**Kick-off: digital vortex mixer with a touch-start cup**

Teaching and clinical labs ask us for a small bench mixer for closed tubes. A technician holds a tube in the cup, the liquid swirls, and the next tube follows. We plan 3,000 a year.

**What it must do**
- Take 1.5, 15 and 50 ml tubes (10.8, 16.9 and 29.3 mm across) in one cup, without inserts.
- Swing the tube's tip round a circle 3 to 5 mm across, from 300 rpm or less up to at least 2,500 rpm, with the set speed shown.
- Start when a hand brings a tube to the cup and stop when it leaves. Also run unattended on a timer of at least 45 minutes.
- Bear a hand's push of 12 N, and stay where it is put at every speed.

**Limits**
- At most 150 mm wide, 180 mm deep and 165 mm high, everything included.
- At most 3.5 kg, so that one person moves it easily.
- Room air of 5 to 40 °C.
- Runs from our stock adapter: 24 V, 60 W, 5.5 x 2.1 mm barrel plug.
- 2,500 running hours in five years.

**Handling and cleaning**
- The part that touches the tubes comes off and goes back by hand, without tools, with 50 N at most.
- Keys work through gloves with 5 N at most.
- Wiped with water or 70 % ethanol. A 50 ml tube spilled over the top must not stop it.

**Cost**
Factory cost of 120 euros or less, without the adapter.

**Shop and suppliers**
We have assembly benches, lathes, machining centres, a laser with a press brake, and a board line. Regular suppliers cover plastics and rubber moulding, sand and pressure casting, forging, extrusions, springs, printed films, plating, painting and cable work.

---

**What the brief turns into**

1. **Loads.** I design for a 15 N push, which leaves reserve over the 12 N asked. A full 50 ml tube weighs about 65 g. Held near its cap, its centre moves about 1 mm, so at 3,000 rpm (314 rad/s) it pulls with 0.065 x 0.001 x 314² = 6 N. The orbiting pieces are estimated at 140 g on a 2 mm throw: 0.14 x 0.002 x 314² = 28 N. That is close to the weight of a 3 kg machine, so balance comes first and weight second.

**Making a small circle without a gearbox**

2. **The motor stands upright under the cup.** A belt drive would lower the machine, but it adds a spindle, its bearings, a belt and a tensioner. The direct stack ends at 146 mm against 165 mm allowed, so the belt buys nothing and the cost aim rules it out.

3. **A brushless 57 mm motor, 24 V, 30 W, 3,000 rpm.** Brushes would wear over 2,500 hours. Its Hall signals commutate it and also measure speed, which low-speed control needs.

4. **A steel eccentric with its pin 2 mm off the shaft.** This gives a 4 mm circle at every speed. The floor of its bore stands on the shaft's end, so the push bypasses the set screw and the head's height needs no adjustment. The pin is thinnest at a 7.6 mm relief: (28 x 13 + 6 x 25 + 15 x 15) N mm / 43 mm³ = 17 MPa. Even tripled for the relief's notch, that is 51 MPa, against a fatigue limit of about 150 MPa for this steel.

5. **Two 698 ball bearings in an aluminium housing.** The load turns round the outer rings, so these are pressed into a 19 N7 seat. The press takes up some internal clearance, so the bearings are ordered as C3.

**Stopping the head from spinning**

6. **A rubber boot joins the housing to the motor bracket.** Without a restraint, bearing friction would drag the cup round. Three small idler cranks would hold it, but they need their own bearings and leave the drive open to spills. The boot holds it and covers the crank. Its 2.5 mm chloroprene wall is estimated to put the twisting resonance at 66 Hz, above the 50 Hz of top speed.

**Cancelling 28 N**

7. **Two steel plates on the eccentric.** One counterweight, centred 22 mm below the orbiting mass, would cancel the force but leave 28 x 22 = 616 N mm of rocking. So the counterweight (26 mm radius, 8 mm thick, 666 g mm) lies opposite the pin, and a trim weight under the hub (27 mm, 4 mm, 371 g mm) lies on the pin's side. Together they give 295 g mm, against 280 for the head group and about 25 for the pin. About 1 N is left with the cup empty.

**Staying put**

8. **A die-cast zinc base on four suction feet.** A steel plate of 120 x 150 x 10 mm would give 1.4 kg of ballast, but it still needs three motor pillars and four posts for the shell. One casting with 5 mm walls is ballast, motor frame and tray. Aluminium casts the same shape at under half the weight, which is the wrong way here. The NBR feet stand 84 x 108 mm apart, and the cup's mouth lies inside that rectangle.

**One cup for three tubes, off by hand**

9. **An EPDM head with a 45° well.** The mouth is 30 mm, the floor 8 mm and the depth 11 mm, so the tip of each tube fits. EPDM suits water and ethanol.

10. **The head snaps over a glass-filled nylon platform.** A full-circle squeeze would make the force depend on the whole 68 mm rim. Instead, six ribs, each 5 mm wide, squeeze it by 0.5 mm, with small sloped beads under the edge. The estimate is 32 N on and 34 N off. Two flats key the head.

**Knowing that a hand is there**

11. **An infrared emitter and receiver in the front right corner.** A head that sinks onto a switch needs a vertical slide in the orbiting drive and a seal that allows for it. Two 5 mm diodes on a small board have no moving parts and cost less.

**Keys, display and spills**

12. **The front leans back 22° and carries one board.** It holds a six-digit display, four for speed and two for minutes, and five tactile switches. A formed film covers the switches, and a clear pane the display. The film's domed keys cross 0.2 mm of air and then 0.25 mm of switch travel. The estimate is under 4 N.

13. **Liquid is led past, not sealed out.** The platform roofs a 40 mm opening with a 3 mm dam round it. The boot covers the crank and the motor's face; housing and platform cover the bearings. Six drains and four floor slots let liquid out, and the slots also admit air at 40 °C. The platform passes 2 mm above the dam, the head 2.5 mm above the collar, and the housing stays 2.5 mm from the opening's edge.

**How each piece is made at 3,000 a year**

- Base: zinc die casting, drilled, tapped and powder coated. It asks for draft and cored pillars and towers.
- Shell: ABS injection moulding, 2.5 mm wall, with front and rear slides.
- Platform: injection moulding, with near-even walls.
- Head, feet, boot: compression moulding, whose simple tools suit the volume. The boot is moulded onto its steel ring.
- Eccentric and housing: turned from bar.
- Weights, bracket, boot ring, retainer: laser cut, so they need no tooling.
- Overlay: printed, formed hot and routed. Pane and sensor label: die cut.
- Control and sensor boards: placed and soldered on the board line. Cables: cut and crimped.
- Bought: motor, bearings, display, switches, infrared diodes, power socket, rocker switch, screws, washers and nut.

**Order of assembly**

1. Screw both weights to the eccentric.
2. Press the bearings into the housing, fit the boot's neck and screw on the retainer.
3. Screw the bracket to the motor, push the eccentric home and lock it.
4. Fix the housing on the pin. Lower the drive into the base and put three screws through boot ring and bracket.
5. Fit boards, switch, socket, pane, overlay and label to the shell.
6. Plug in the motor, lower the shell and screw it from below.
7. Fit feet, platform and head.

**Check against the brief**

- Size: met. 130 mm wide, 162 mm deep over the rocker, 146 mm high, against 150, 180 and 165 mm. The missing holder may stand 19 mm taller than the head.
- Mass: met, about 3 kg against 3.5 kg. Easy moving isn't shown: the feet's suction raises the lift to an estimated 75 N. If trials find that too much, the feet need a release tab or a weaker cup.
- Tubes: met on size; the largest is 29.3 mm in a 30 mm mouth.
- Circle: 4 mm at the platform. The ribs give at top speed, so the cup is estimated at 4.2 to 4.3 mm. Inside 3 to 5 mm, to be tested.
- Speed: the motor is rated at 3,000 rpm, driving directly. Four digits can show the set speed. Loaded top speed and steady running at 300 rpm are to be tested.
- Touch start and timer: two digits can show 45 minutes. Sensing through gloves and in bright light is to be tested. Unattended running is missed: once the hand lets go, nothing holds a tube in the open 45° well, and it falls over or is thrown out. Before release the mixer needs a holder that takes the head's place, is no heavier and keeps any one of the three tubes upright, and must stay put against the 0.065 x 0.002 x 314² = 13 N of a full 50 ml tube carried whole round the circle. The model doesn't have this holder yet; it still has only the open head.
- 12 N push: designed for 15 N, to be tested.
- Staying put: about 1 N is left empty and about 6 N more with a full large tube held by hand. To be tested on wet benches.
- Head by hand, 50 N: estimated 32 and 34 N, to be tested.
- Keys, 5 N: estimated under 4 N, to be tested.
- Adapter: met on ratings. Even at 70 % efficiency the motor draws 30 / 0.7 = 43 W, and the electronics about 1 W, of the 60 W. The current cut-off is to be tested.
- 5 to 40 °C, 2,500 hours, wiping and the 50 ml spill: to be tested.
- Cost: not costed, so the 120 euros are still open. Prices and shop times for every piece must be added up before release. Direct drive, the single casting, infrared sensing and laser-cut plates serve it.

**Trade-offs I accept, and one I leave open**

- The machine sheds splashes but is not watertight.
- A loosely moulded head grips with about 10 N of friction, against 0.053 x 0.002 x 314² = 10.5 N at top speed. Beyond that, its socket wall and flats carry it, but it shifts and rubs at every turn. This one I leave open: the ribs' squeeze or their moulding tolerance must change until the loosest head holds too.
- The feet overlap the case screws, and the platform is wider than the shell's opening. Head, platform and feet must all come off before the shell lifts.

design.py (build123d, millimetres) builds the pieces and their assembly, and ends with product, the parts list, where each made piece names the folder of its shop programs. Its other words: bodies: what moves as one, the first standing still; joins: how the copies of a body hold; joints: a tree, each at 0 in the pose drawn; after: joints that move first; holds_by: the pair that keeps a setting, or hand, or load; flexible: thin and springy; stops: copies that meet at the end of a range; couples: gears, screws, belts and cables; followers: pushed along until they touch; springs: their two ends; order: each copy with the way it comes from, and how far; show: about six seconds of the product at work; comes_out: pulls right out; along: threaded on before the wire is fixed; pushed: stays until it is moved on; bends: pressed aside as the other moves; carries: the load of its use; yearly: how many are made in a year; spec: the ratings, loads, sizes and flows of such a product; turn: leaves its place by turning; harnesses: wires and cables with their ends, holds and runs, cut to length; tolerances: datums, sizes and fits that matter, by piece. Part 1 of 2:

FILE: design.py
"""Digital vortex mixer with a rubber cup head and an infrared touch start."""
from functools import cache
from math import atan2, copysign, cos, degrees, radians, sin, tan

from build123d import *


# Shell
WIDTH, DEPTH, CORNER_R = 130, 158, 15
LIP_Z, LIP_H, LIP_OUT = 33, 3, 1
WALL, DRAFT, FRONT_LEAN = 2.5, 1, 22  # wall thickness
AXIS_Y = 16  # the motor's axis
ROOF_R, ROOF_Z, EAVE_R, EAVE_Z, EDGE_R = 38, 122, 61.5, 112.5, 5  # the roof falls from a circle to level eaves
COLLAR_R, COLLAR_Z = 42, 124.5
OPENING_R, DAM_H = 20, 3  # spill dam round the opening, under the platform
# The side step: height at the front corners, height at the rear corners, set-back at the rear
STEP = [(76, 51, 0), (79, 55, 0.35), (82, 59, 1.5), (85, 63, 2.65), (88, 67, 3)]
INLET_X, INLET_Z = 22, 44  # socket and switch in the rear wall
ROCKER_HOLE, ROCKER_SWING, TERMINAL_PITCH = (19.8, 12.9), 24, 7  # cut-out of a 21 x 15 rocker in a panel of 2 to 3 mm
# In the bought switch a sprung plunger in the rocker's stem tips the contact blade over a knife edge; depths are from the rocker's pivot
ROCKER_HEEL, ROCKER_PIN_D, ROCKER_STEM, ROCKER_BORE = (7.5, 1), 2, (4.4, 7), 3
PLUNGER_R, PLUNGER_L = ROCKER_BORE / 2 - 0.05, 5
SPRING_SEAT, SPRING_D, SPRING_WIRE, SPRING_FREE, SPRING_RATE = 2, 2.8, 0.4, 7.5, 3.1  # six active coils, closed ends
BLADE, BLADE_T, BLADE_TILT, KNIFE_DEPTH, CONTACT_SPAN, CHAMBER = (7.2, 4.4, 3.2), 0.4, 10, 8.5, (2, 3.5), (9, 4.8, 10)

# Front panel: places are across, and up the slope, from its middle
PANEL_Z, PANEL_SIZE, PANEL_R = 72.5, (80, 62), 7
FILM, ADHESIVE = 0.254, 0.05  # 10 mil copolyester, the thinnest film that can be formed, and its transfer adhesive
WINDOW_AT, WINDOW, WINDOW_R = (2, 12), (57, 16), 1
KEY_PITCH, KEY_ROWS, KEY_D = 21, (-7.5, -22.5), 12
KEY_RISE, KEY_DOME = 0.7, 0.3  # embossing: the domed top rolls through instead of stretching, which keeps the key light
KEY_GAP, KEY_TRAVEL, KEY_HOLE = 0.2, 0.25, 10  # air over the stem, the switch's stroke and its hole
PANE, PANE_R, PANE_T = (66, 25.5), 2, 0.5
KEYS = {"menu": (-KEY_PITCH, KEY_ROWS[0]), "up": (0, KEY_ROWS[0]), "down": (KEY_PITCH, KEY_ROWS[0]),
        "mode": (0, KEY_ROWS[1]), "start": (KEY_PITCH, KEY_ROWS[1])}
GLASS, DISPLAY_H, LCD_PINS_AT = (60, 19), 6.5, (2, 22)
SWITCH_H = 8  # 6 x 6 tactile switch
BOARD_SIZE, BOARD_T, BOARD_SCREWS, BOARD_PILOT = (68, 66), 1.6, [(-29, -28), (29, -28)], (1.8, 5.5)
HOOK_PITCH, HOOK_LAP, HOOK_T = 30, 3, 1.2  # notched ribs that take the board's top edge
BOARD_DEPTH = SWITCH_H + KEY_GAP + FILM - KEY_RISE

# Infrared sensor
SENSOR_R, SENSOR_AT, SENSOR_TURN, LABEL_ROLL = 62, -45, 5, -1.5
LABEL_SIZE, LABEL_R, LABEL_SHIFT, LABEL_HOLE_D, LABEL_DEPTH = (26, 16), 3, 2, 5.6, 0.7
LENS_PITCH, LAMP_H, STAND_OFF = 11, 8.6, 3  # the emitter stands on the stops of its leads, the receiver on the board
SENSOR_Z, SENSOR_BOARD, SENSOR_SHIFT, SENSOR_SCREWS = 107, (25, 22), -3, 15

# Base and feet
BASE_GAP, BASE_TOP, BASE_TAPER, BASE_WALL = 2, 34.5, 5, 5  # wall thickness
RIM_PLAY = 0.4  # a side, for moulding, casting and powder coat
LEG_Z, ARCH_Z, ARCH_SPANS = 8, 15, (42, 60)
FOOT_PITCH, FOOT_D = (84, 108), 34
FOOT_SPIGOT, FOOT_SQUEEZE, FOOT_THREAD = (7, 2), 0.4, (4, 10.5, 3.3, 12)  # the foot's washer lands on a spigot of the base; M4
FEET = [(sx * FOOT_PITCH[0] / 2, sy * FOOT_PITCH[1] / 2) for sy in (-1, 1) for sx in (-1, 1)]
TOWER_PITCH, TOWER_TOPS, TOWER_BORE, TOWER_WALL, CAST_DRAFT = (100, 86), (88, 97), 11.5, 3, 0.9  # for the case screws
TOWERS = [(sx * TOWER_PITCH[0] / 2, sy * TOWER_PITCH[1] / 2, top) for sy, top in zip((-1, 1), TOWER_TOPS) for sx in (-1, 1)]
TOWER_RIM = 2  # guides the shell's boss onto the tower
DRAIN_D, DRAINS = 4, [(sx * x, y) for sx in (-1, 1) for x, y in ((34, -64), (51, AXIS_Y), (34, 64))]  # in the legs and side bays
PILLAR_R, PILLAR_BORE, PILLAR_WALL, PILLAR_BOSS = 42, 11, 4, 6  # motor mounting
VENTS, VENT_PITCH, VENT_SIZE, VENT_Y = 4, 8, (50, 4), -36  # floor slots for air, the buzzer and spills
WELL_R, WELL_Z, RIB_T, RIB_H = 39, 66, 5.5, 44

# Drive
MOTOR_Z, MOTOR_D, MOTOR_L, MOTOR_PCD, PILOT_D = 77, 57, 55, 38.9, 25  # 57 mm brushless frame
SHAFT_D, SHAFT_L, SHAFT_FLAT, LEADS_Z = 8, 20, 3.5, 30
BRACKET_R, BRACKET_T, LUG_W, LUG_ANGLES = 39, 2.5, 14, (90, 210, 330)
TIE_R, TIE_W, TIE_ANGLES = 43, 10, (250, 290)  # ears for the ties of the motor's leads
THROW, CRANK_AT = 2, 270  # half of the 4 mm orbit
# The eccentric: nose, hub and neck, their heights from its underside; the floor of its bore stands on the shaft's end
HUB_Z, NOSE_D, NOSE_H, HUB_D, HUB_H, NECK_D, SET_SCREW_H = 82, 12, 6, 25, 18, 10.5, 11
SEAT_DEPTH, SHAFT_CHAMFER = MOTOR_Z + SHAFT_L - HUB_Z, 0.8
SHAFT_BORE = (SEAT_DEPTH - 0.6, 7.8)  # reamed depth, and the flat-bottom drill
# Radius and thickness: the counterweight lies opposite the pin, and the trim weight under the hub cancels their couple
WEIGHT, TRIM, WEIGHT_SCREWS = (26, 8), (27, 4), [(0, -9), (0, 9)]
BEARING_Z, BEARING_BORE, BEARING_D, BEARING_W, BEARINGS = 113, 8, 19, 6, 2  # 698-2RS with C3 clearance, for the press fit
STACK = BEARINGS * BEARING_W
SHOULDER_H, PIN_L, RELIEF = BEARING_Z - HUB_Z, STACK - 0.4, (1, 0.2)
M3_CLEAR = 3.4
PIN_THREAD, HOUSING_THREAD = (4, 8.5, 3.3, 10.5), (3, 7.5, 2.5, 9)  # blind M4 and M3: size, depth, drill, drilled depth
HOUSING_D, HOUSING_H, HOUSING_BORE, HOUSING_SCREW_R, SEAT_D = 31, 16.5, 16, 12.5, BEARING_D - 0.015
SEAT_LIMITS = [-0.013, 0.008]  # the seat is 19 N7, as the load turns round the outer rings
FLANGE_D, FLANGE_T, RETAINER_T, RETAINER_SCREWS_AT, PLATFORM_SCREWS_AT = 44, 2, 2, 30, 90
# The boot: outer radius at the foot and at the shoulder; its neck is clamped in a gap between flange and retainer
BOOT_FOOT_R, BOOT_R, BOOT_WALL, BOOT_SHOULDER, BOOT_GAP, BOOT_BEAD = 37.5, 36, 2.5, 7, 2.5, 0.6
RING_Z, RING_T, RING_BORE = MOTOR_Z + BRACKET_T, 2, 68
PLATFORM_Z, PLATFORM_R, PLATFORM_T, RIM_H, RIM_T = BEARING_Z + HOUSING_H, 34, 2.5, 6.5, 3
FLAT, LEAD_IN, LEAD_H, RIM_BREAK = 2, 25, 3.5, 0.3  # two flats key the head; the rim's lead-in and lower edge

# Cup head
HEAD_R, HEAD_TOP_R, HEAD_STEP_R = 43.5, 25.5, 38.5
HEAD_Z, HEAD_RIM_Z, HEAD_TOP = 127, (129.5, 134), 146
CUP_R, CUP_FLOOR_R, CUP_DEPTH = 15, 4, 11  # depth of the well
GRIPS, GRIP_W, GRIP, HEAD_PLAY = 6, 5, 0.5, 0.1  # ribs in the socket squeeze the platform's rim, and the wall between them stands off it
BEAD, BEAD_RAMP = 0.9, 0.8  # a bead on each rib reaches under the rim; its ramp is too flat to lock
HEAD_WALL, STEM_R, PROP_R, PROP_T = 4.5, 8, 22.5, 3  # the well's stem and a ring under the flat top stand on the platform

UP = (Align.CENTER, Align.CENTER, Align.MIN)
DOWN = (Align.CENTER, Align.CENTER, Align.MAX)
FLIP = Rot(180, 0, 0)


def slope(angle):
    return tan(radians(angle))


def polar(r, angle):
    return r * cos(radians(angle)), r * sin(radians(angle))


def front_y(z):
    return -DEPTH / 2 + LIP_OUT + (z - LIP_Z - LIP_H) * slope(FRONT_LEAN)


def rear_y(z):
    return DEPTH / 2 - LIP_OUT - (z - LIP_Z) * slope(DRAFT)


def roof_run(angle):
    """From the roof's circle out to the eaves, which are a rounded square about the motor's axis."""
    return EAVE_R / sum(v ** 4 for v in polar(1, angle)) ** 0.25 - ROOF_R


ROOF_FALL = degrees(atan2(ROOF_Z - EAVE_Z, roof_run(SENSOR_AT)))
AXIS = Pos(0, AXIS_Y)
CRANK = AXIS * Rot(0, 0, CRANK_AT)
PIN = AXIS * Pos(*polar(THROW, CRANK_AT))
PANEL = Pos(0, front_y(PANEL_Z), PANEL_Z) * Rot(90 - FRONT_LEAN, 0, 0)
BOARD = PANEL * Pos(0, 0, -BOARD_DEPTH) * Rot(0, 180, 0)
REAR = Pos(0, rear_y(INLET_Z), INLET_Z) * Rot(DRAFT - 90, 0, 0)
SENSOR = AXIS * Rot(0, 0, SENSOR_AT) * Pos(SENSOR_R, 0, SENSOR_Z) * Rot(0, 0, SENSOR_TURN)
LABEL = AXIS * Rot(0, 0, SENSOR_AT) * Pos(SENSOR_R, 0, ROOF_Z - (SENSOR_R - ROOF_R) * slope(ROOF_FALL) - LABEL_DEPTH) * Rot(0, ROOF_FALL, 0) * Rot(LABEL_ROLL, 0, SENSOR_TURN)
LENSES = [SENSOR * Pos(-LENS_PITCH / 2, 0, STAND_OFF + LAMP_H), SENSOR * Pos(LENS_PITCH / 2, 0, LAMP_H)]
LABEL_HOLES = [(x / cos(radians(ROOF_FALL)), 0) for x in (-LENS_PITCH / 2, LENS_PITCH / 2)]
BOARD_BOSSES = [PANEL * Pos(*at, -BOARD_DEPTH) for at in BOARD_SCREWS]
BOARD_TOP = BOARD * Pos(0, BOARD_SIZE[1] / 2, BOARD_T)  # the rear one of its top edges
PLUNGER_LEAN = ROCKER_SWING / 2 + BLADE_TILT  # from square to the blade, at either end of the swing
PLUNGER_DEPTH = (KNIFE_DEPTH * cos(radians(BLADE_TILT)) - BLADE_T - PLUNGER_R) / cos(radians(PLUNGER_LEAN)) + PLUNGER_R - PLUNGER_L
PILLARS = [AXIS * Pos(*polar(PILLAR_R, angle)) for angle in LUG_ANGLES]


def post(d, height, draft):
    """A drafted round post, d across at its foot on z = 0."""
    return Solid.make_cone(d / 2, d / 2 - height * slope(draft), height)


def blind_hole(d, depth, drill_d, drill_depth):
    """A tapped hole down from z = 0, with the drill's point under it."""
    point = drill_d / 2 / slope(59)
    outline = [(0, 0), (d / 2, 0), (d / 2, -depth), (drill_d / 2, -depth), (drill_d / 2, -drill_depth), (0, -drill_depth - point)]
    return Solid.revolve(Face(Wire.make_polygon([(r, 0, z) for r, z in outline])), 360, Axis.Z)


def roof_section(z, sink):
    """The outline of the roof's slope, carried on down to a height."""
    share = (ROOF_Z - z) / (ROOF_Z - EAVE_Z)
    points = [(*polar(ROOF_R + share * roof_run(angle), angle), z - sink) for angle in range(90, 450, 15)]
    outline = Edge.make_spline(points, periodic=True, parameters=list(range(len(points) + 1)))
    return AXIS * Face(Wire([outline.trim(0, 0.5), outline.trim(0.5, 1)]))


def shell_section(z_front, z_rear, set_back, inset):
    """The walls' outline on a plane that runs from z_front to z_rear, inset from the outside."""
    half = [WIDTH / 2 - LIP_OUT - (z - LIP_Z) * slope(DRAFT) - inset for z in (z_front, z_rear)]
    fading = (front_y(z_front) - front_y(STEP[0][0])) / (rear_y(z_rear) - front_y(STEP[0][0]))
    front = (half[0] - set_back * fading, front_y(z_front) + inset / cos(radians(FRONT_LEAN)), z_front)
    rear = (half[1] - set_back, rear_y(z_rear) - set_back - inset, z_rear)
    face = Face(Wire.make_polygon([(-front[0], *front[1:]), front, rear, (-rear[0], *rear[1:])]))
    return face.fillet_2d(CORNER_R - inset, face.vertices())


@cache
def shell_body(inset, bottom):
    """The solid form of the shell above a height, inset from the outside."""
    step = [shell_section(*row, inset) for row in STEP]
    sink = inset * 1.08
    with BuildPart() as body:
        loft([shell_section(bottom, bottom, 0, inset), step[0]])
        loft(step)
        loft([step[-1], shell_section(COLLAR_Z, COLLAR_Z, STEP[-1][2], inset)])
        loft([roof_section(ROOF_Z, sink), roof_section(LIP_Z - 2, sink)], ruled=True, mode=Mode.INTERSECT)
        fillet(body.edges().filter_by(lambda e: EAVE_Z - 8 < e.center().Z < EAVE_Z + 4 and abs((e @ 0).Z - (e @ 1).Z) < 4), EDGE_R - inset)
        with BuildPart(mode=Mode.ADD) as collar:
            add(AXIS * Pos(0, 0, ROOF_Z - 7) * post(2 * (COLLAR_R - inset) + 1, COLLAR_Z - inset - ROOF_Z + 7, 5))
            fillet(collar.edges().sort_by(Axis.Z)[-1], 1.2)
        fillet(body.edges().filter_by(lambda e: e.geom_type == GeomType.BSPLINE and all(((e @ t) - AXIS.position).cross(Vector(0, 0, 1)).length < COLLAR_R + 1 for t in (0, 0.5, 1))), 1.5)
    return body.part


def make_shell():
    room, lip_t = shell_body(WALL, LIP_Z - 1), BASE_GAP - RIM_PLAY
    with BuildPart() as board_boss:  # runs up into the sloping wall, so that the core draws
        with BuildSketch(), Locations((0, 10)):
            SlotCenterToCenter(20, 4.6, rotation=90)
        extrude(amount=BOARD_DEPTH - WALL + 0.5, taper=-3)
        split(bisect_by=Plane(Pos(0, 2.3) * Rot(FRONT_LEAN + DRAFT, 0, 0)))
    edge = BOARD_TOP.position
    with BuildPart() as hook:
        with BuildSketch(Plane.XY.offset(edge.Z - HOOK_LAP)), Locations((0, edge.Y + WALL)):
            Rectangle(HOOK_T, 15, align=(Align.CENTER, Align.MAX))
        extrude(amount=ROOF_Z - edge.Z, taper=-0.5)
        with BuildSketch(Plane.YZ):
            corners = [(BOARD_TOP * Pos(0, y, z)).position for y, z in ((-2 * HOOK_LAP, -BOARD_T), (0.3, -BOARD_T), (0, 0))]
            Polygon(*[(p.Y, p.Z) for p in corners], (edge.Y + 0.1, edge.Z - 2 * HOOK_LAP), align=None)
        extrude(amount=HOOK_T, both=True, mode=Mode.SUBTRACT)
    with BuildPart() as bosses:
        with Locations(*BOARD_BOSSES):
            add(board_boss.part)
        with GridLocations(HOOK_PITCH, 0, 2, 1):
            add(hook.part)
        for x, y, top in TOWERS:
            with Locations((x, y, top)):
                add(post(7, ROOF_Z - top, -0.5))
                add(post(2.9, ROOF_Z - top, 0.25), mode=Mode.SUBTRACT)
        for y in (-SENSOR_SCREWS / 2, SENSOR_SCREWS / 2):
            with Locations(SENSOR * Pos(0, y)):
                add(post(5, ROOF_Z - SENSOR_Z, -0.5))
                add(post(1.8, ROOF_Z - SENSOR_Z, 0.25), mode=Mode.SUBTRACT)
        add(shell_body(WALL / 2, LIP_Z - 1), mode=Mode.INTERSECT)
    with BuildPart() as lip:
        with BuildSketch(Plane.XY.offset(LIP_Z)):
            RectangleRounded(WIDTH, DEPTH, CORNER_R + LIP_OUT)
        extrude(amount=LIP_H, taper=DRAFT)
        fillet(lip.edges().group_by(Axis.Z)[-1], 0.7)
    with BuildPart() as shell:
        add(shell_body(0, LIP_Z + LIP_H - 0.2))
        add(lip)
        add(room, mode=Mode.SUBTRACT)
        add(bosses)
        with BuildSketch(Plane.XY.offset(LIP_Z)):  # rebate over the base's rim
            RectangleRounded(WIDTH - 2 * lip_t, DEPTH - 2 * lip_t, CORNER_R + LIP_OUT - lip_t)
        extrude(amount=BASE_TOP - LIP_Z, taper=DRAFT, mode=Mode.SUBTRACT)
        with Locations(AXIS * Pos(0, 0, COLLAR_Z)):
            add(post(2 * OPENING_R + 3.5, DAM_H, 2))
        with Locations(AXIS * Pos(0, 0, COLLAR_Z - WALL - 1)):
            add(post(2 * OPENING_R + 0.3, WALL + DAM_H + 2, 1), mode=Mode.SUBTRACT)
        # Front: the board screws' pilots, recesses for overlay and pane, display opening and key holes
        with Locations(*BOARD_BOSSES):
            Cylinder(BOARD_PILOT[0] / 2, BOARD_PILOT[1], align=UP, mode=Mode.SUBTRACT)
        with BuildSketch(Plane(PANEL)):
            RectangleRounded(PANEL_SIZE[0] + 0.6, PANEL_SIZE[1] + 0.6, PANEL_R + 0.3)
        extrude(amount=FILM + ADHESIVE, both=True, mode=Mode.SUBTRACT)
        with BuildSketch(Plane(PANEL).offset(-FILM - PANE_T - 2 * ADHESIVE)), Locations(WINDOW_AT):
            RectangleRounded(PANE[0] + 0.6, PANE[1] + 1, PANE_R)
        extrude(amount=2 * PANE_T, dir=(0, -1, 0), mode=Mode.SUBTRACT)
        with BuildSketch(Plane(PANEL).offset(-WALL / 2)):
            with Locations(WINDOW_AT):
                RectangleRounded(GLASS[0] + 1.4, GLASS[1] + 2.4, 0.6)
            with Locations(*KEYS.values()):
                Circle(KEY_HOLE / 2)
        extrude(amount=WALL, dir=(0, 1, 0), both=True, mode=Mode.SUBTRACT)
        # Top: label recess and lens holes
        with BuildSketch(Plane(LABEL)), Locations((0, LABEL_SHIFT)):
            RectangleRounded(LABEL_SIZE[0] + 0.6, LABEL_SIZE[1] + 0.6, LABEL_R + 0.3)
        extrude(amount=2, mode=Mode.SUBTRACT)
        with Locations(*LENSES):
            Cylinder(2.7, 6.5, align=DOWN, mode=Mode.SUBTRACT)
        # Rear: switch and socket
        with BuildSketch(Plane(REAR)):
            with Locations((INLET_X, 0)):
                RectangleRounded(*ROCKER_HOLE, 0.3)
            with Locations((-INLET_X, 0)):
                Circle(4.1)
        extrude(amount=WALL + 1, both=True, mode=Mode.SUBTRACT)
    return shell.part


@cache
def base_body(inset):
    """The solid form of the tray with its corner legs, inset from the outside."""
    shrink = BASE_GAP + inset
    with BuildPart() as body:
        with BuildSketch(Plane.XY.offset(LIP_Z)) as rim:
            RectangleRounded(WIDTH - 2 * shrink, DEPTH - 2 * shrink, CORNER_R + LIP_OUT - shrink)
        extrude(amount=LEG_Z + inset - LIP_Z, taper=BASE_TAPER)
        extrude(rim.sketch, BASE_TOP - LIP_Z, taper=-DRAFT)
        for plane, span in zip((Plane.XZ, Plane.YZ), ARCH_SPANS):
            with BuildSketch(plane) as arch, Locations((0, inset)):
                Trapezoid(span + inset + 2 * ARCH_Z / slope(55), ARCH_Z, 55, align=(Align.CENTER, Align.MIN))
                fillet(arch.vertices().group_by(Axis.Y)[-1], 5)
            extrude(amount=DEPTH, both=True, mode=Mode.SUBTRACT)
        fillet(body.edges().group_by(Axis.Z)[0], 3)
        crowns = body.edges().filter_by_position(Axis.Z, ARCH_Z + inset - 0.01, ARCH_Z + inset + 0.01)
        fillet([e for e in crowns if min(abs(e.center().X), abs(e.center().Y)) < 1], 2)
    return body.part


def make_base():
    root = LEG_Z + BASE_WALL - 1
    with BuildPart() as base:
        add(base_body(0))
        add(base_body(BASE_WALL), mode=Mode.SUBTRACT)
        # The well round the motor is open to the front, for its leads
        with BuildSketch(Plane(AXIS * Rot(0, 0, -30) * Rot(90, 0, 0))), Locations((WELL_R, root)):
            Trapezoid(RIB_T, WELL_Z - root, 90 - CAST_DRAFT, align=(Align.CENTER, Align.MIN))
        revolve(axis=Axis((0, AXIS_Y, 0), (0, 0, 1)), revolution_arc=240)
        for x, y, _ in TOWERS:  # ribs from the well to the towers
            across, along = polar(WELL_R, 45) if y > 0 else polar(PILLAR_R, -30)
            run = Vector(copysign(across, x) - x, AXIS_Y + along - y)
            with BuildSketch(Plane((x, y, root), x_dir=(-run.Y, run.X), z_dir=run)):
                Trapezoid(RIB_T, RIB_H, 90 - CAST_DRAFT, align=(Align.CENTER, Align.MIN))
            extrude(amount=run.length)
        for (x, y, _), foot in zip(TOWERS, FEET):  # the feet's bosses, and webs from each tower to its boss and to the wall
            add(Pos(*foot, root) * post(9, FOOT_THREAD[3] - 2, 2))
            for run, width, height in ((Vector(foot) - Vector(x, y), RIB_T, ARCH_Z + BASE_WALL - root), (Vector(copysign(10, x), 0), 15, BASE_TOP - root)):
                with BuildSketch(Plane((x, y, root), x_dir=(-run.Y, run.X), z_dir=run)):
                    Trapezoid(width, height, 88, align=(Align.CENTER, Align.MIN))
                extrude(amount=run.length)
        add(base_body(0) + post(2 * DEPTH, MOTOR_Z, 1).moved(Pos(0, 0, ARCH_Z + 1)), mode=Mode.INTERSECT)
        for place in PILLARS:
            with Locations(place * Pos(0, 0, ARCH_Z)):
                add(post(PILLAR_BORE + 2 * PILLAR_WALL, MOTOR_Z - PILLAR_BOSS - ARCH_Z, CAST_DRAFT))
                add(post(PILLAR_BORE, MOTOR_Z - PILLAR_BOSS - ARCH_Z - PILLAR_WALL, CAST_DRAFT), mode=Mode.SUBTRACT)
            with Locations(place * Pos(0, 0, MOTOR_Z - PILLAR_BOSS)):
                add(post(10, PILLAR_BOSS, 2))
                Cylinder(2, 2 * PILLAR_BOSS, mode=Mode.SUBTRACT)  # M4
        for x, y, top in TOWERS:
            with Locations((x, y, LEG_Z)):
                add(post(TOWER_BORE + 2 * TOWER_WALL, top + TOWER_RIM - LEG_Z, CAST_DRAFT))
                add(post(TOWER_BORE, top - LEG_Z - TOWER_WALL, CAST_DRAFT), mode=Mode.SUBTRACT)
            with Locations((x, y, top - TOWER_WALL)):
                add(post(4.5, TOWER_WALL, 2), mode=Mode.SUBTRACT)
            with Locations((x, y, top)):
                add(post(7.8, TOWER_RIM, -25), mode=Mode.SUBTRACT)
        with Locations(*[Pos(*at, LEG_Z - FOOT_SPIGOT[1]) for at in FEET]):
            add(post(*FOOT_SPIGOT, -2))
            add(FLIP * blind_hole(*FOOT_THREAD), mode=Mode.SUBTRACT)
        with Locations(*[(x, y, LEG_Z) for x, y in DRAINS]):
            add(post(DRAIN_D, ARCH_Z + BASE_WALL - LEG_Z, -2), mode=Mode.SUBTRACT)
        with BuildSketch(Plane.XY.offset(ARCH_Z)), Locations((0, VENT_Y)), GridLocations(VENT_PITCH, 0, VENTS, 1):
            SlotOverall(*VENT_SIZE, rotation=90)
        extrude(amount=BASE_WALL, taper=2, mode=Mode.SUBTRACT)
    return base.part


def make_foot():
    """Suction cup."""
    r, bore, seat = FOOT_D / 2, FOOT_SPIGOT[0] / 2 + 0.1, LEG_Z - FOOT_SPIGOT[1] - FOOT_SQUEEZE
    with BuildPart() as foot:
        with BuildSketch(Plane.XZ):
            with BuildLine():
                Polyline((r - 2, 0), (r, 0), (r, 1.5))
                SagittaArc((r, 1.5), (r - 6, LEG_Z), -0.8)
                Polyline((r - 6, LEG_Z), (bore, LEG_Z), (bore, seat), (6.3, seat), (6.5, 2.5))
                SagittaArc((6.5, 2.5), (r - 2, 0), 0.5)
            make_face()
        revolve(axis=Axis.Z)
    return foot.part


def keyed(*outline):
    """A form that follows the platform's rim and its two flats; each point is (how far outside the rim, z)."""
    with BuildPart() as form:
        with BuildSketch(Plane.XZ):
            Polygon((0, outline[0][1]), *[(PLATFORM_R + out, z) for out, z in outline], (0, outline[-1][1]), align=None)
        revolve(axis=Axis.Z)
        with BuildSketch(Plane.XZ):
            side = [(PLATFORM_R - FLAT + out, z) for out, z in outline]
            Polygon(*side, *[(-x, z) for x, z in side[::-1]], align=None)
        extrude(amount=HEAD_R, both=True, mode=Mode.INTERSECT)
    return form.part


def make_head():
    """Rubber cup that snaps over the platform; z = 0 is the platform's underside."""
    bottom, low, high, top = (z - PLATFORM_Z for z in (HEAD_Z, *HEAD_RIM_Z, HEAD_TOP))
    floor, ceiling, hollow_r = top - CUP_DEPTH, top - HEAD_WALL, PLATFORM_R - FLAT - RIM_T
    inner, outer = PROP_R - PROP_T / 2, PROP_R + PROP_T / 2
    mouth, seat = (0.5, bottom), (HEAD_PLAY - LEAD_H * slope(LEAD_IN), RIM_H)
    with BuildPart() as socket:  # flared mouth, and ribs with a lead-in and a bead, which stand clear of the flats
        add(keyed(mouth, (HEAD_PLAY, 0), (HEAD_PLAY, RIM_H - LEAD_H), seat))
        with PolarLocations(PLATFORM_R, GRIPS, 180 / GRIPS):
            Box(10, GRIP_W, 2 * top, mode=Mode.SUBTRACT)
        add(keyed(mouth, (-GRIP, -2.2), (-BEAD, -BEAD_RAMP), (-GRIP, 0), (-GRIP, RIM_H - LEAD_H), seat))
        Cylinder(hollow_r - 1, 2 * top, mode=Mode.SUBTRACT)
    with BuildPart() as head:
        with BuildSketch(Plane.XZ) as profile:
            Polygon((0, bottom), (HEAD_STEP_R - 1, bottom), (HEAD_STEP_R, low - 1), (HEAD_R, low), (HEAD_R, high), (HEAD_TOP_R, top),
                    (CUP_R, top), (CUP_FLOOR_R, floor), (0, floor), align=None)
            fillet([v for v in profile.vertices() if v.X > 0 and v.Y >= low], 1)
            # Stem and ring stand on the platform, between hollows that keep the walls even
            Polygon((0, bottom), (hollow_r, bottom), (hollow_r, ceiling - 3), (outer + 0.2, ceiling), (outer, PLATFORM_T), (inner, PLATFORM_T), (inner - 0.2, ceiling),
                    (CUP_R + 0.5, ceiling), (STEM_R + 0.5, floor), (STEM_R, PLATFORM_T), (0, PLATFORM_T), align=None, mode=Mode.SUBTRACT)
        revolve(axis=Axis.Z)
        add(socket, mode=Mode.SUBTRACT)
    return head.part


def make_platform():
    """Dish that backs the head and roofs the shell's opening; a spigot centres it on the bearing housing."""
    with BuildPart() as platform:
        add(keyed((-RIM_BREAK, 0), (0, RIM_BREAK), (0, RIM_H - LEAD_H), (-LEAD_H * slope(LEAD_IN), RIM_H)))
        add(keyed((-RIM_T - 1, PLATFORM_T), (-RIM_T, PLATFORM_T + 1), (0.2 - RIM_T, RIM_H)), mode=Mode.SUBTRACT)
        with BuildSketch():
            Circle(HOUSING_BORE / 2 - 0.05)
            Circle(HOUSING_BORE / 2 - 2, mode=Mode.SUBTRACT)
        extrude(amount=-1.5, taper=1)
        with PolarLocations(HOUSING_SCREW_R, 3, PLATFORM_SCREWS_AT):
            Cylinder(M3_CLEAR / 2, PLATFORM_T, align=UP, mode=Mode.SUBTRACT)
    return platform.part


def make_housing():
    """Takes both bearings; z = 0 is their underside."""
    with BuildPart() as housing:
        Cylinder(HOUSING_D / 2, HOUSING_H, align=UP)
        with Locations((0, 0, BOOT_GAP)):
            Cylinder(FLANGE_D / 2, FLANGE_T, align=UP)
        Cylinder(HOUSING_BORE / 2, HOUSING_H, align=UP, mode=Mode.SUBTRACT)
        Cylinder(SEAT_D / 2, STACK, align=UP, mode=Mode.SUBTRACT)
        rims = housing.edges().filter_by(GeomType.CIRCLE)
        chamfer([*rims.group_by(Axis.Z)[0], *rims.group_by(Axis.Z)[-1], rims.group_by(SortBy.RADIUS)[-1].sort_by(Axis.Z)[0]], 0.5)
        with PolarLocations(HOUSING_SCREW_R, 3, RETAINER_SCREWS_AT), Locations(FLIP):
            add(blind_hole(*HOUSING_THREAD), mode=Mode.SUBTRACT)
        with Locations((0, 0, HOUSING_H)), PolarLocations(HOUSING_SCREW_R, 3, PLATFORM_SCREWS_AT):
            add(blind_hole(*HOUSING_THREAD), mode=Mode.SUBTRACT)
    return housing.part


def make_retainer():
    """Lands on the housing, shuts the bearings in and clamps the boot's neck."""
    with BuildPart() as retainer:
        with BuildSketch():
            Circle(FLANGE_D / 2)
            Circle(HOUSING_BORE / 2, mode=Mode.SUBTRACT)
            with PolarLocations(HOUSING_SCREW_R, 3, RETAINER_SCREWS_AT):
                Circle(M3_CLEAR / 2, mode=Mode.SUBTRACT)
        extrude(amount=RETAINER_T)
    return retainer.part


def make_boot():
    """Rubber bell, vulcanised onto its ring: it shears with the orbit, keeps the head from turning and sheds spills."""
    neck, inner, bead = BEARING_Z - RING_Z, BOOT_R - BOOT_WALL, FLANGE_D / 2 - 2
    with BuildPart() as boot:
        with BuildSketch(Plane.XZ) as profile:
            Polygon((inner - 1, 0), (RING_BORE / 2, 0), (RING_BORE / 2, RING_T), (BOOT_FOOT_R, RING_T), (BOOT_R, RING_T + 3), (BOOT_R, neck + BOOT_GAP),
                    (bead + 1, neck + BOOT_GAP), (bead + 0.5, neck + BOOT_GAP + BOOT_BEAD), (bead - 0.5, neck + BOOT_GAP + BOOT_BEAD), (bead - 1, neck + BOOT_GAP),
                    (HOUSING_D / 2, neck + BOOT_GAP), (HOUSING_D / 2, neck), (inner, neck), (inner, RING_T + 3), (inner - 1, RING_T), align=None)
            for corner, r in (((BOOT_R, neck + BOOT_GAP), BOOT_SHOULDER), ((inner, neck), BOOT_SHOULDER - BOOT_WALL), ((BOOT_R, RING_T + 3), 4), ((inner, RING_T + 3), 4)):
                fillet(profile.vertices().sort_by_distance(corner)[0], r)
        revolve(axis=Axis.Z)
    return boot.part


def lugged_disc(ears=()):
    """The outline that motor bracket and boot ring share, with ears for cable ties at these angles."""
    with BuildSketch() as disc:
        Circle(BRACKET_R)
        tabs = [(PILLAR_R, LUG_W, 4.5, angle) for angle in LUG_ANGLES] + [(TIE_R, TIE_W, 4, angle) for angle in ears]
        for r, width, _, angle in tabs:
            with Locations(polar(r / 2, angle)):
                SlotCenterToCenter(r, width, rotation=angle)
        fillet([v for v in disc.vertices() if Vector(v).length < BRACKET_R + 0.1], 2)
        for r, _, hole, angle in tabs:
            with Locations(polar(r, angle)):
                Circle(hole / 2, mode=Mode.SUBTRACT)
    return disc.sketch


def make_boot_ring():
    with BuildPart() as ring:
        extrude(lugged_disc(), RING_T)
        Cylinder(RING_BORE / 2, RING_T, align=UP, mode=Mode.SUBTRACT)
    return ring.part


def make_bracket():
    with BuildPart() as bracket:
        extrude(lugged_disc(TIE_ANGLES), BRACKET_T)
        Cylinder(PILOT_D / 2 + 0.15, BRACKET_T, align=UP, mode=Mode.SUBTRACT)
        with PolarLocations(MOTOR_PCD / 2, 4, 45):
            Cylinder(2.25, BRACKET_T, align=UP, mode=Mode.SUBTRACT)
    return bracket.part


def make_eccentric():
    """Hub on the motor shaft, with the crank pin offset along x."""
    with BuildPart() as eccentric:
        Cylinder(NOSE_D / 2, NOSE_H, align=UP)
        with Locations((0, 0, NOSE_H)):
            Cylinder(HUB_D / 2, HUB_H - NOSE_H, align=UP)
        with Locations((THROW, 0, HUB_H)):
            Cylinder(NECK_D / 2, SHOULDER_H - HUB_H, align=UP)
            Cylinder(BEARING_BORE / 2 - RELIEF[1], SHOULDER_H - HUB_H + RELIEF[0], align=UP)
        with Locations((THROW, 0, SHOULDER_H + RELIEF[0])):
            Cylinder(BEARING_BORE / 2, PIN_L - RELIEF[0], align=UP)
        Cylinder(SHAFT_D / 2, SHAFT_BORE[0], align=UP, mode=Mode.SUBTRACT)  # H7
        Cylinder(SHAFT_BORE[1] / 2, SEAT_DEPTH, align=UP, mode=Mode.SUBTRACT)
        rims = eccentric.edges().filter_by(GeomType.CIRCLE).group_by(Axis.Z)
        chamfer([*rims[0], *rims[-1]], 0.5)
        with Locations((THROW, 0, SHOULDER_H + PIN_L)):
            add(blind_hole(*PIN_THREAD), mode=Mode.SUBTRACT)
        with Locations(*WEIGHT_SCREWS):
            Cylinder(M3_CLEAR / 2, HUB_H, align=UP, mode=Mode.SUBTRACT)
        with Locations(Plane.YZ.shift_origin((0, 0, SET_SCREW_H))):
            Cylinder(2, HUB_D, align=UP, mode=Mode.SUBTRACT)  # M4
    return eccentric.part


def weight(size, side, eye_x, eye_d, screw_d):
    """A half disc to one side along x, with an eye that goes over the eccentric."""
    with BuildPart() as plate:
        with BuildSketch() as outline:
            Circle(size[0])
            split(bisect_by=Plane.YZ, keep=side)
            Circle(HUB_D / 2)
            fillet([v for v in outline.vertices() if abs(v.X) < 1], 2)
            with Locations((eye_x, 0)):
                Circle(eye_d / 2 + 0.2, mode=Mode.SUBTRACT)
            with Locations(*WEIGHT_SCREWS):
                Circle(screw_d / 2, mode=Mode.SUBTRACT)
        extrude(amount=size[1])
    return plate.part


def make_counterweight():
    return weight(WEIGHT, Keep.BOTTOM, THROW, NECK_D, 3)  # M3


def make_trim_weight():
    return weight(TRIM, Keep.TOP, 0, NOSE_D, M3_CLEAR)


def pillow():
    """The form of an embossed key."""
    wall = KEY_RISE - KEY_DOME
    with BuildPart() as key:
        with BuildSketch(Plane.XZ):
            with BuildLine():
                Polyline((0, KEY_RISE), (0, 0), (KEY_D / 2, 0), (KEY_D / 2 - wall, wall))
                TangentArc((0, KEY_RISE), (KEY_D / 2 - wall, wall), tangent=(1, 0))
            make_face()
        revolve(axis=Axis.Z)
    return key.part


def make_overlay():
    """Film with a display window and five embossed keys."""
    with BuildPart() as overlay:
        with BuildSketch():
            RectangleRounded(*PANEL_SIZE, PANEL_R)
            with Locations(WINDOW_AT):
                RectangleRounded(*WINDOW, WINDOW_R, mode=Mode.SUBTRACT)
        extrude(amount=FILM)
        for z, mode in ((FILM, Mode.ADD), (0, Mode.SUBTRACT)):
            with Locations((0, 0, z)), Locations(*KEYS.values()):
                add(pillow(), mode=mode)
    return overlay.part


def make_pane():
    with BuildPart() as pane:
        with BuildSketch():
            RectangleRounded(*PANE, PANE_R)
        extrude(amount=PANE_T)
    return pane.part


def make_label():
    with BuildPart() as label:
        with BuildSketch():
            with Locations((0, LABEL_SHIFT)):
                RectangleRounded(*LABEL_SIZE, LABEL_R)
            with Locations(*LABEL_HOLES):
                Circle(LABEL_HOLE_D / 2, mode=Mode.SUBTRACT)
        extrude(amount=FILM)
    return label.part


def make_control_board():
    with BuildPart() as board:
        with BuildSketch():
            RectangleRounded(*BOARD_SIZE, 2)
            with Locations(*BOARD_SCREWS):
                Circle(1.25, mode=Mode.SUBTRACT)
        extrude(amount=BOARD_T)
    return board.part


def make_sensor_board():
    with BuildPart() as board:
        with BuildSketch():
            with Locations((SENSOR_SHIFT, 0)):
                RectangleRounded(*SENSOR_BOARD, 4)
            with GridLocations(0, SENSOR_SCREWS, 1, 2):
                Circle(1.25, mode=Mode.SUBTRACT)
        extrude(amount=BOARD_T)
    return board.part


# Bought parts: outer forms and the rocker switch's snap action, without screw recesses, balls or solder pins

def make_motor():
    with BuildPart() as motor:
        Cylinder(MOTOR_D / 2, MOTOR_L, align=DOWN)
        chamfer(motor.edges().filter_by(GeomType.CIRCLE), 1)
        Cylinder(PILOT_D / 2, 2, align=UP)
        Cylinder(SHAFT_D / 2 + 0.03, 2 * SHAFT_L, mode=Mode.SUBTRACT)
        with PolarLocations(MOTOR_PCD / 2, 4, 45):
            Cylinder(2, 8, align=DOWN, mode=Mode.SUBTRACT)  # M4
    return motor.part


def make_motor_shaft():
    with BuildPart() as shaft:
        Cylinder(SHAFT_D / 2, 2 * SHAFT_L)
        chamfer(shaft.edges().sort_by(Axis.Z)[-1], SHAFT_CHAMFER)
        with Locations((SHAFT_FLAT, 0, SHAFT_L)):
            Box(2, SHAFT_D, 15, align=(Align.MIN, Align.CENTER, Align.MAX), mode=Mode.SUBTRACT)
    return shaft.part


def make_ring(bore, outside, height):
    with BuildPart() as ring:
        Cylinder(outside / 2, height, align=UP)
        Cylinder(bore / 2, height, align=UP, mode=Mode.SUBTRACT)
    return ring.part


def make_display():
    """Glass on a backlight and driver carrier, which stands on its pin header and a spacer."""
    with BuildPart() as display:
        with Locations((0, LCD_PINS_AT[1] - WINDOW_AT[1]), (0, WINDOW_AT[1] - LCD_PINS_AT[1])):
            Box(15.2, 2.5, 2.5, align=UP)
        with Locations((0, 0, 2.5)):
            Box(GLASS[0] + 3, GLASS[1] + 4, 2, align=UP)
            Box(*GLASS, DISPLAY_H - 2.5, align=UP)
    return display.part


def make_key_switch():
    with BuildPart() as switch:
        Box(6, 6, 3.5, align=UP)
        with Locations((0, 0, 1.5 - KEY_TRAVEL)):
            Cylinder(1.8, 3, align=UP, mode=Mode.SUBTRACT)
    return switch.part


def make_key_stem():
    with BuildPart() as stem, Locations((0, 0, 1.5)):
        Cylinder(1.75, SWITCH_H - 1.5, align=UP)
    return stem.part


def make_lamp():
    """5 mm lamp, its tip at the origin."""
    with BuildPart() as lamp:
        Cylinder(2.5, LAMP_H, align=DOWN)
        fillet(lamp.edges().sort_by(Axis.Z)[-1], 2.4)
        with Locations((0, 0, -LAMP_H)):
            Cylinder(2.9, 1, align=UP)
    return lamp.part


def make_emitter():
    with BuildPart() as emitter:
        add(make_lamp())
        with Locations((0, 0, -LAMP_H)):
            Box(3, 0.5, STAND_OFF, align=DOWN)
    return emitter.part


def make_power_switch():
    """One terminal ends in the knife edge, the other in the fixed contact; case and terminals are one solid"""
    ledge = (Rot(0, ROCKER_SWING / 2, 0) * Pos(ROCKER_HEEL[0], 0, -ROCKER_HEEL[1])).position.Z
    with BuildPart() as switch:
        Box(19, 12.7, 11, align=DOWN)
        Box(21, 15, 2, align=UP)
        with Locations((0, 0, -WALL - 0.05)):  # spring clips
            Box(20.8, 5, 2, align=DOWN)
        with Locations((0, 0, -11)), GridLocations(TERMINAL_PITCH, 0, 2, 1):
            Box(0.8, 4.8, 6, align=DOWN)
        with Locations((0, 0, ledge)):  # the rocker's heels stop on this floor
            Box(16.6, 10.2, 5, align=UP, mode=Mode.SUBTRACT)
        Cylinder(ROCKER_PIN_D / 2 + 0.05, 12.7, rotation=(90, 0, 0), mode=Mode.SUBTRACT)
        Box(*CHAMBER, align=DOWN, mode=Mode.SUBTRACT)
        with BuildSketch(Plane.XZ):  # knife edge, between the fixed contact and the open blade's insulating rest
            Polygon((0, -KNIFE_DEPTH), (0, -CHAMBER[2]), (0.8, -CHAMBER[2]), align=None)
            Polygon(*[(x, -CHAMBER[2]) for x in CONTACT_SPAN], *[(x, -KNIFE_DEPTH - x * slope(BLADE_TILT)) for x in CONTACT_SPAN[::-1]], align=None)
            mirror(about=Plane.YZ)
        extrude(amount=CHAMBER[1] / 2, both=True)
    return switch.part


def make_rocker():
    half, heel = ROCKER_HEEL
    with BuildPart() as rocker:
        with BuildSketch(Plane.XZ):
            Polygon((-half, -heel), (half, -heel), (half, 4), (0, 3), (-half, 4), align=None)
        extrude(amount=5, both=True)
        Cylinder(ROCKER_PIN_D / 2, 12, rotation=(90, 0, 0))
        Cylinder(ROCKER_STEM[0] / 2, ROCKER_STEM[1], align=DOWN)
        with Locations((0, 0, SPRING_SEAT)):
            Cylinder(ROCKER_BORE / 2, SPRING_SEAT + ROCKER_STEM[1], align=DOWN, mode=Mode.SUBTRACT)
    return rocker.part


def make_plunger():
    with BuildPart() as plunger:
        Cylinder(PLUNGER_R, PLUNGER_L - PLUNGER_R, align=DOWN)
        with Locations((0, 0, PLUNGER_R - PLUNGER_L)):
            Sphere(PLUNGER_R)
    return plunger.part


def make_blade():
    """See-saw contact; should it stick, the rocker's stem forces it over by a turned-up end."""
    with BuildPart() as blade:
        Box(*BLADE, align=UP)
        fillet(blade.edges().filter_by(Axis.Y).group_by(Axis.Z)[0], 2 * BLADE_T)
        offset(amount=-BLADE_T, openings=[blade.faces().sort_by(Axis.Z)[-1], *blade.faces().filter_by(Axis.Y)])
    return blade.part


def make_socket():
    """Panel socket for a 5.5 x 2.1 mm barrel plug."""
    with BuildPart() as socket:
        Cylinder(5, 2, align=UP)
        Cylinder(4, 8, align=DOWN)
        Cylinder(3.25, 13, align=DOWN)
        with Locations((0, 0, 2)):
            Cylinder(2.85, 11, align=DOWN, mode=Mode.SUBTRACT)
        with Locations((0, 0, -9)):
            Cylinder(1, 9, align=UP)
    return socket.part


def make_socket_nut():
    with BuildPart() as nut:
        with BuildSketch():
            RegularPolygon(6.5, 6, major_radius=False)
            Circle(4, mode=Mode.SUBTRACT)
        extrude(amount=4)
    return nut.part


def make_screw(d, length, head_d, head_h):
    with BuildPart() as screw:
        Cylinder(head_d / 2, head_h, align=UP)
        fillet(screw.edges().sort_by(Axis.Z)[-1], head_h / 3)
        Cylinder(d / 2, length, align=DOWN)
    return screw.part


def make_set_screw():
    with BuildPart() as screw:
        Cylinder(2, 8, align=DOWN)
        chamfer(screw.edges().sort_by(Axis.Z)[0], 0.5)
    return screw.part

HUB = CRANK * Pos(0, 0, HUB_Z)
SWITCHES = [PANEL * Pos(*at, -BOARD_DEPTH) for at in KEYS.values()]
HOUSING = PIN * Pos(0, 0, BEARING_Z)
FOOT_SEATS = [Pos(*at, LEG_Z - FOOT_SPIGOT[1]) * FLIP for at in FEET]
TIES = [AXIS * Rot(0, 0, angle) * Pos(TIE_R + TIE_W / 2, 0, MOTOR_Z + BRACKET_T / 2) for angle in TIE_ANGLES]
MOTOR_HOLES = [AXIS * Pos(*polar(MOTOR_PCD / 2, 45 + 90 * k), MOTOR_Z) for k in range(4)]
LEADS = [AXIS * Rot(0, 0, angle) * Pos(MOTOR_D / 2, 0, LEADS_Z) for angle in (260, 280)]
POWER_SWITCH, SOCKET = REAR * Pos(INLET_X, 0), REAR * Pos(-INLET_X, 0)
ROCKER = POWER_SWITCH * Rot(0, ROCKER_SWING / 2, 0)
PLUNGER, KNIFE = ROCKER * Pos(0, 0, -PLUNGER_DEPTH), POWER_SWITCH * Pos(0, 0, -KNIFE_DEPTH)

if __name__ == "__main__":
    foot, key_switch, key_stem, foot_washer = make_foot(), make_key_switch(), make_key_stem(), make_ring(4.3, 12, 1)
    inner_ring, outer_ring = make_ring(BEARING_BORE, 11.5, BEARING_W), make_ring(11.6, BEARING_D, BEARING_W)
    m4x8, m4x10, m4x16 = make_screw(4, 8, 8, 3.1), make_screw(4, 10, 8, 3.1), make_screw(4, 16, 7, 4)
    m3x8, m3x20 = make_screw(3, 8, 5.7, 1.65), make_screw(3, 20, 5.5, 3)
    case_screw, board_screw = make_screw(3.5, 13, 6.6, 2.9), make_screw(2.2, 6.5, 4.2, 1.8)
    assembly = Compound(children=[
        Location() * make_base(),  # Base-1
        Location() * make_shell(),  # Shell-1
        *[Pos(at) * foot for at in FEET],  # Foot
        *[place * foot_washer for place in FOOT_SEATS],  # Foot washer
        *[place * Pos(0, 0, 1) * m4x10 for place in FOOT_SEATS],  # Foot screw
        *[Pos(x, y, top - TOWER_WALL) * FLIP * case_screw for x, y, top in TOWERS],  # Case screw
        AXIS * Pos(0, 0, MOTOR_Z) * make_bracket(),  # Motor bracket-1
        *[place * Pos(0, 0, RING_Z + RING_T) * m4x16 for place in PILLARS],  # Bracket screw
        AXIS * Pos(0, 0, MOTOR_Z) * make_motor(),  # Motor-1
        CRANK * Pos(0, 0, MOTOR_Z) * make_motor_shaft(),  # Motor shaft-1
        *[place * Pos(0, 0, BRACKET_T) * m4x8 for place in MOTOR_HOLES],  # Motor screw
        HUB * make_eccentric(),  # Eccentric-1
        HUB * Pos(SHAFT_FLAT + 8, 0, SET_SCREW_H) * Rot(0, 90, 0) * make_set_screw(),  # Set screw-1
        HUB * Pos(0, 0, HUB_H) * make_counterweight(),  # Counterweight-1
        HUB * Pos(0, 0, NOSE_H - TRIM[1]) * make_trim_weight(),  # Trim weight-1
        *[HUB * Pos(*at, NOSE_H - TRIM[1]) * FLIP * m3x20 for at in WEIGHT_SCREWS],  # Weight screw
        *[HOUSING * Pos(0, 0, k * BEARING_W) * inner_ring for k in range(BEARINGS)],  # Bearing inner ring
        *[HOUSING * Pos(0, 0, k * BEARING_W) * outer_ring for k in range(BEARINGS)],  # Bearing outer ring
        HOUSING * Pos(0, 0, STACK) * make_ring(4.3, 10, 1),  # Pin washer-1
        HOUSING * Pos(0, 0, STACK + 1) * make_screw(4, 8, 7.6, 2.2),  # Pin screw-1
        HOUSING * make_housing(),  # Bearing housing-1
        HOUSING * Pos(0, 0, -RETAINER_T) * make_retainer(),  # Retainer-1
        *[HOUSING * Pos(0, 0, -RETAINER_T) * place * FLIP * m3x8 for place in PolarLocations(HOUSING_SCREW_R, 3, RETAINER_SCREWS_AT)],  # Retainer screw
        AXIS * Pos(0, 0, RING_Z) * make_boot(),  # Boot-1
        AXIS * Pos(0, 0, RING_Z) * make_boot_ring(),  # Boot ring-1
        PIN * Pos(0, 0, PLATFORM_Z) * make_platform(),  # Platform-1
        *[PIN * Pos(0, 0, PLATFORM_Z + PLATFORM_T) * place * m3x8 for place in PolarLocations(HOUSING_SCREW_R, 3, PLATFORM_SCREWS_AT)],  # Platform screw
        PIN * Pos(0, 0, PLATFORM_Z) * make_head(),  # Cup head-1
        PANEL * Pos(0, 0, -FILM) * make_overlay(),  # Overlay-1
        PANEL * Pos(*WINDOW_AT, -FILM - ADHESIVE - PANE_T) * make_pane(),  # Window pane-1
        BOARD * make_control_board(),  # Control board-1
        *[BOARD * Pos(*at, BOARD_T) * board_screw for at in BOARD_SCREWS],  # Board screw
        PANEL * Pos(*WINDOW_AT, -BOARD_DEPTH) * make_display(),  # Display-1
        *[place * key_switch for place in SWITCHES],  # Key switch
        *[place * key_stem for place in SWITCHES],  # Key stem
        LABEL * make_label(),  # Sensor label-1
        SENSOR * FLIP * make_sensor_board(),  # Sensor board-1
        *[SENSOR * FLIP * Pos(0, y, BOARD_T) * board_screw for y in (-SENSOR_SCREWS / 2, SENSOR_SCREWS / 2)],  # Sensor screw
        LENSES[0] * make_emitter(),  # Infrared emitter-1
        LENSES[1] * make_lamp(),  # Infrared receiver-1
        POWER_SWITCH * make_power_switch(),  # Power switch-1
        ROCKER * make_rocker(),  # Rocker-1
        PLUNGER * make_ring(SPRING_D - 2 * SPRING_WIRE, SPRING_D, PLUNGER_DEPTH + SPRING_SEAT),  # Rocker spring-1
        PLUNGER * make_plunger(),  # Rocker plunger-1
        KNIFE * Rot(0, -BLADE_TILT, 0) * make_blade(),  # Contact blade-1
        SOCKET * make_socket(),  # Power socket-1
        SOCKET * Pos(0, 0, -WALL - 4) * make_socket_nut(),  # Socket nut-1
    ])


def spot(place, x=0, y=0, z=0):
    return [round(v, 2) for v in (place * Pos(x, y, z)).position]


def way(place, x=0, y=0, z=1):
    return [round(v, 4) for v in (place * Pos(x, y, z)).position - place.position]


def copies(name, count):
    return [f"{name}-{k + 1}" for k in range(count)]


def put(names, direction, travel):
    return {"put": names.split(", ") if isinstance(names, str) else names, "from": direction, "travel": travel}


ABOVE, BELOW, OUTWARD, INWARD, BEHIND = [0, 0, 1], [0, 0, -1], way(PANEL), way(BOARD), way(REAR)
MOTOR = "brushless DC motor with Hall sensors, 57 mm frame, 24 V 30 W 3000 rpm"
KEY_SWITCH = "tactile switch 6 x 6 x 8, 1 N, 12 V 50 mA"
ROCKER_SWITCH = f"snap-in rocker switch 21 x 15, 4 N, 250 V 6 A, with its plunger spring of {SPRING_RATE} N/mm, free length {SPRING_FREE}"

product = {
    "name": "Digital vortex mixer",
    "yearly": 3000,
    "pieces": {
        "Base": {"folder": "base", "material": "zinc", "finish": "#5f6463 paint"},
        "Shell": {"folder": "shell", "material": "ABS", "finish": "#ebe8e7 plastic"},
        "Foot": {"folder": "foot", "material": "rubber NBR", "finish": "#585c5b rubber"},
        "Motor bracket": {"folder": "motor_bracket", "material": "steel DC01", "finish": "zinc steel"},
        "Eccentric": {"folder": "eccentric", "material": "free-cutting steel 11SMnPb30", "finish": "blackened steel"},
        "Counterweight": {"folder": "counterweight", "material": "mild steel S235", "finish": "zinc steel"},
        "Trim weight": {"folder": "trim_weight", "material": "mild steel S235", "finish": "zinc steel"},
        "Bearing housing": {"folder": "bearing_housing", "material": "aluminium 6061-T6", "finish": "aluminium"},
        "Retainer": {"folder": "retainer", "material": "aluminium 5052-H32", "finish": "aluminium"},
        "Boot": {"folder": "boot", "material": "rubber CR", "finish": "black rubber"},
        "Boot ring": {"folder": "boot_ring", "material": "steel DC01", "finish": "zinc steel"},
        "Platform": {"folder": "platform", "material": "PA6-GF30", "finish": "black plastic"},
        "Cup head": {"folder": "cup_head", "material": "rubber EPDM", "finish": "#2b2725 rubber"},
        "Overlay": {"folder": "overlay", "material": "PETG", "finish": "#ffffff plastic", "flexible": True},
        "Window pane": {"folder": "window_pane", "material": "PET", "finish": "clear"},
        "Sensor label": {"folder": "sensor_label", "material": "PET", "finish": "#c3c6ca plastic", "flexible": True},
        "Control board": {"folder": "control_board", "material": "FR4", "finish": "green"},
        "Sensor board": {"folder": "sensor_board", "material": "FR4", "finish": "green"},
        "Motor": {"bought": MOTOR, "material": "steel", "finish": "black paint", "grams": 650,
                  "threads": [{"male": False, "d": 4, "pitch": 0.7, "from": [*polar(MOTOR_PCD / 2, 45 + 90 * k), 0], "to": [*polar(MOTOR_PCD / 2, 45 + 90 * k), -8]} for k in range(4)]},
        "Motor shaft": {"bought": MOTOR, "material": "steel", "finish": "steel"},
        "Bearing inner ring": {"bought": "BEARING 698"},
        "Bearing outer ring": {"bought": "BEARING 698"},
        "Display": {"bought": "backlit six-digit LCD module with serial driver, 5 V 0.2 W", "material": "glass", "finish": "black plastic", "grams": 14},
        "Key switch": {"bought": KEY_SWITCH, "material": "PA6", "finish": "black plastic", "grams": 0.3},
        "Key stem": {"bought": KEY_SWITCH, "material": "PA6", "finish": "black plastic", "grams": 0.1},
        "Infrared emitter": {"bought": "infrared LED 5 mm 940 nm 30 mA with stand-off leads", "material": "epoxy", "finish": "#3a3f78 plastic", "grams": 0.3},
        "Infrared receiver": {"bought": "infrared photodiode 5 mm 940 nm", "material": "epoxy", "finish": "#3a3f78 plastic", "grams": 0.3},
        "Power switch": {"bought": ROCKER_SWITCH, "material": "PA6", "finish": "black plastic", "grams": 4},
        "Rocker": {"bought": ROCKER_SWITCH, "material": "PA6", "finish": "black plastic", "grams": 1},
        "Rocker spring": {"bought": ROCKER_SWITCH, "material": "spring steel", "finish": "steel", "grams": 0.06},
        "Rocker plunger": {"bought": ROCKER_SWITCH, "material": "acetal (POM)", "finish": "white plastic", "grams": 0.04},
        "Contact blade": {"bought": ROCKER_SWITCH, "material": "brass C260", "finish": "silver", "grams": 0.12},
        "Power socket": {"bought": "JACK 5.5x2.1"},
        "Socket nut": {"bought": "ISO4035 M8x1"},
        "Case screw": {"bought": "TAPPING 3.5x13"},
        "Foot screw": {"bought": "ISO7045 M4x10"},
        "Foot washer": {"bought": "large washer ISO 7093 4.3 x 12 x 1", "material": "steel", "finish": "zinc steel", "grams": 0.8},
        "Bracket screw": {"bought": "ISO4762 M4x16"},
        "Motor screw": {"bought": "ISO7045 M4x8"},
        "Pin screw": {"bought": "ISO7380 M4x8"},
        "Pin washer": {"bought": "washer 4.3 x 10 x 1", "material": "steel", "finish": "zinc steel", "grams": 0.5},
        "Set screw": {"bought": "ISO4026 M4x8"},
        "Weight screw": {"bought": "ISO4762 M3x20"},
        "Retainer screw": {"bought": "ISO7380 M3x8"},
        "Platform screw": {"bought": "ISO7380 M3x8"},
        "Board screw": {"bought": "TAPPING 2.2x6.5"},
        "Sensor screw": {"bought": "TAPPING 2.2x6.5"},
    },
    "bodies": {
        "frame": ["Base-1"],
        "crank": ["Motor shaft-1", "Eccentric-1", "Set screw-1", "Counterweight-1", "Trim weight-1", *copies("Weight screw", 2), *copies("Bearing inner ring", BEARINGS), "Pin washer-1", "Pin screw-1"],
        "platform": ["Bearing housing-1", *copies("Bearing outer ring", BEARINGS), "Retainer-1", *copies("Retainer screw", 3), "Platform-1", *copies("Platform screw", 3)],
        "head": ["Cup head-1"],
        "rocker": ["Rocker-1", "Rocker spring-1"],
        "plunger": ["Rocker plunger-1"],
        "blade": ["Contact blade-1"],
        **{f"{key} key": [stem] for key, stem in zip(KEYS, copies("Key stem", 5))},
    },
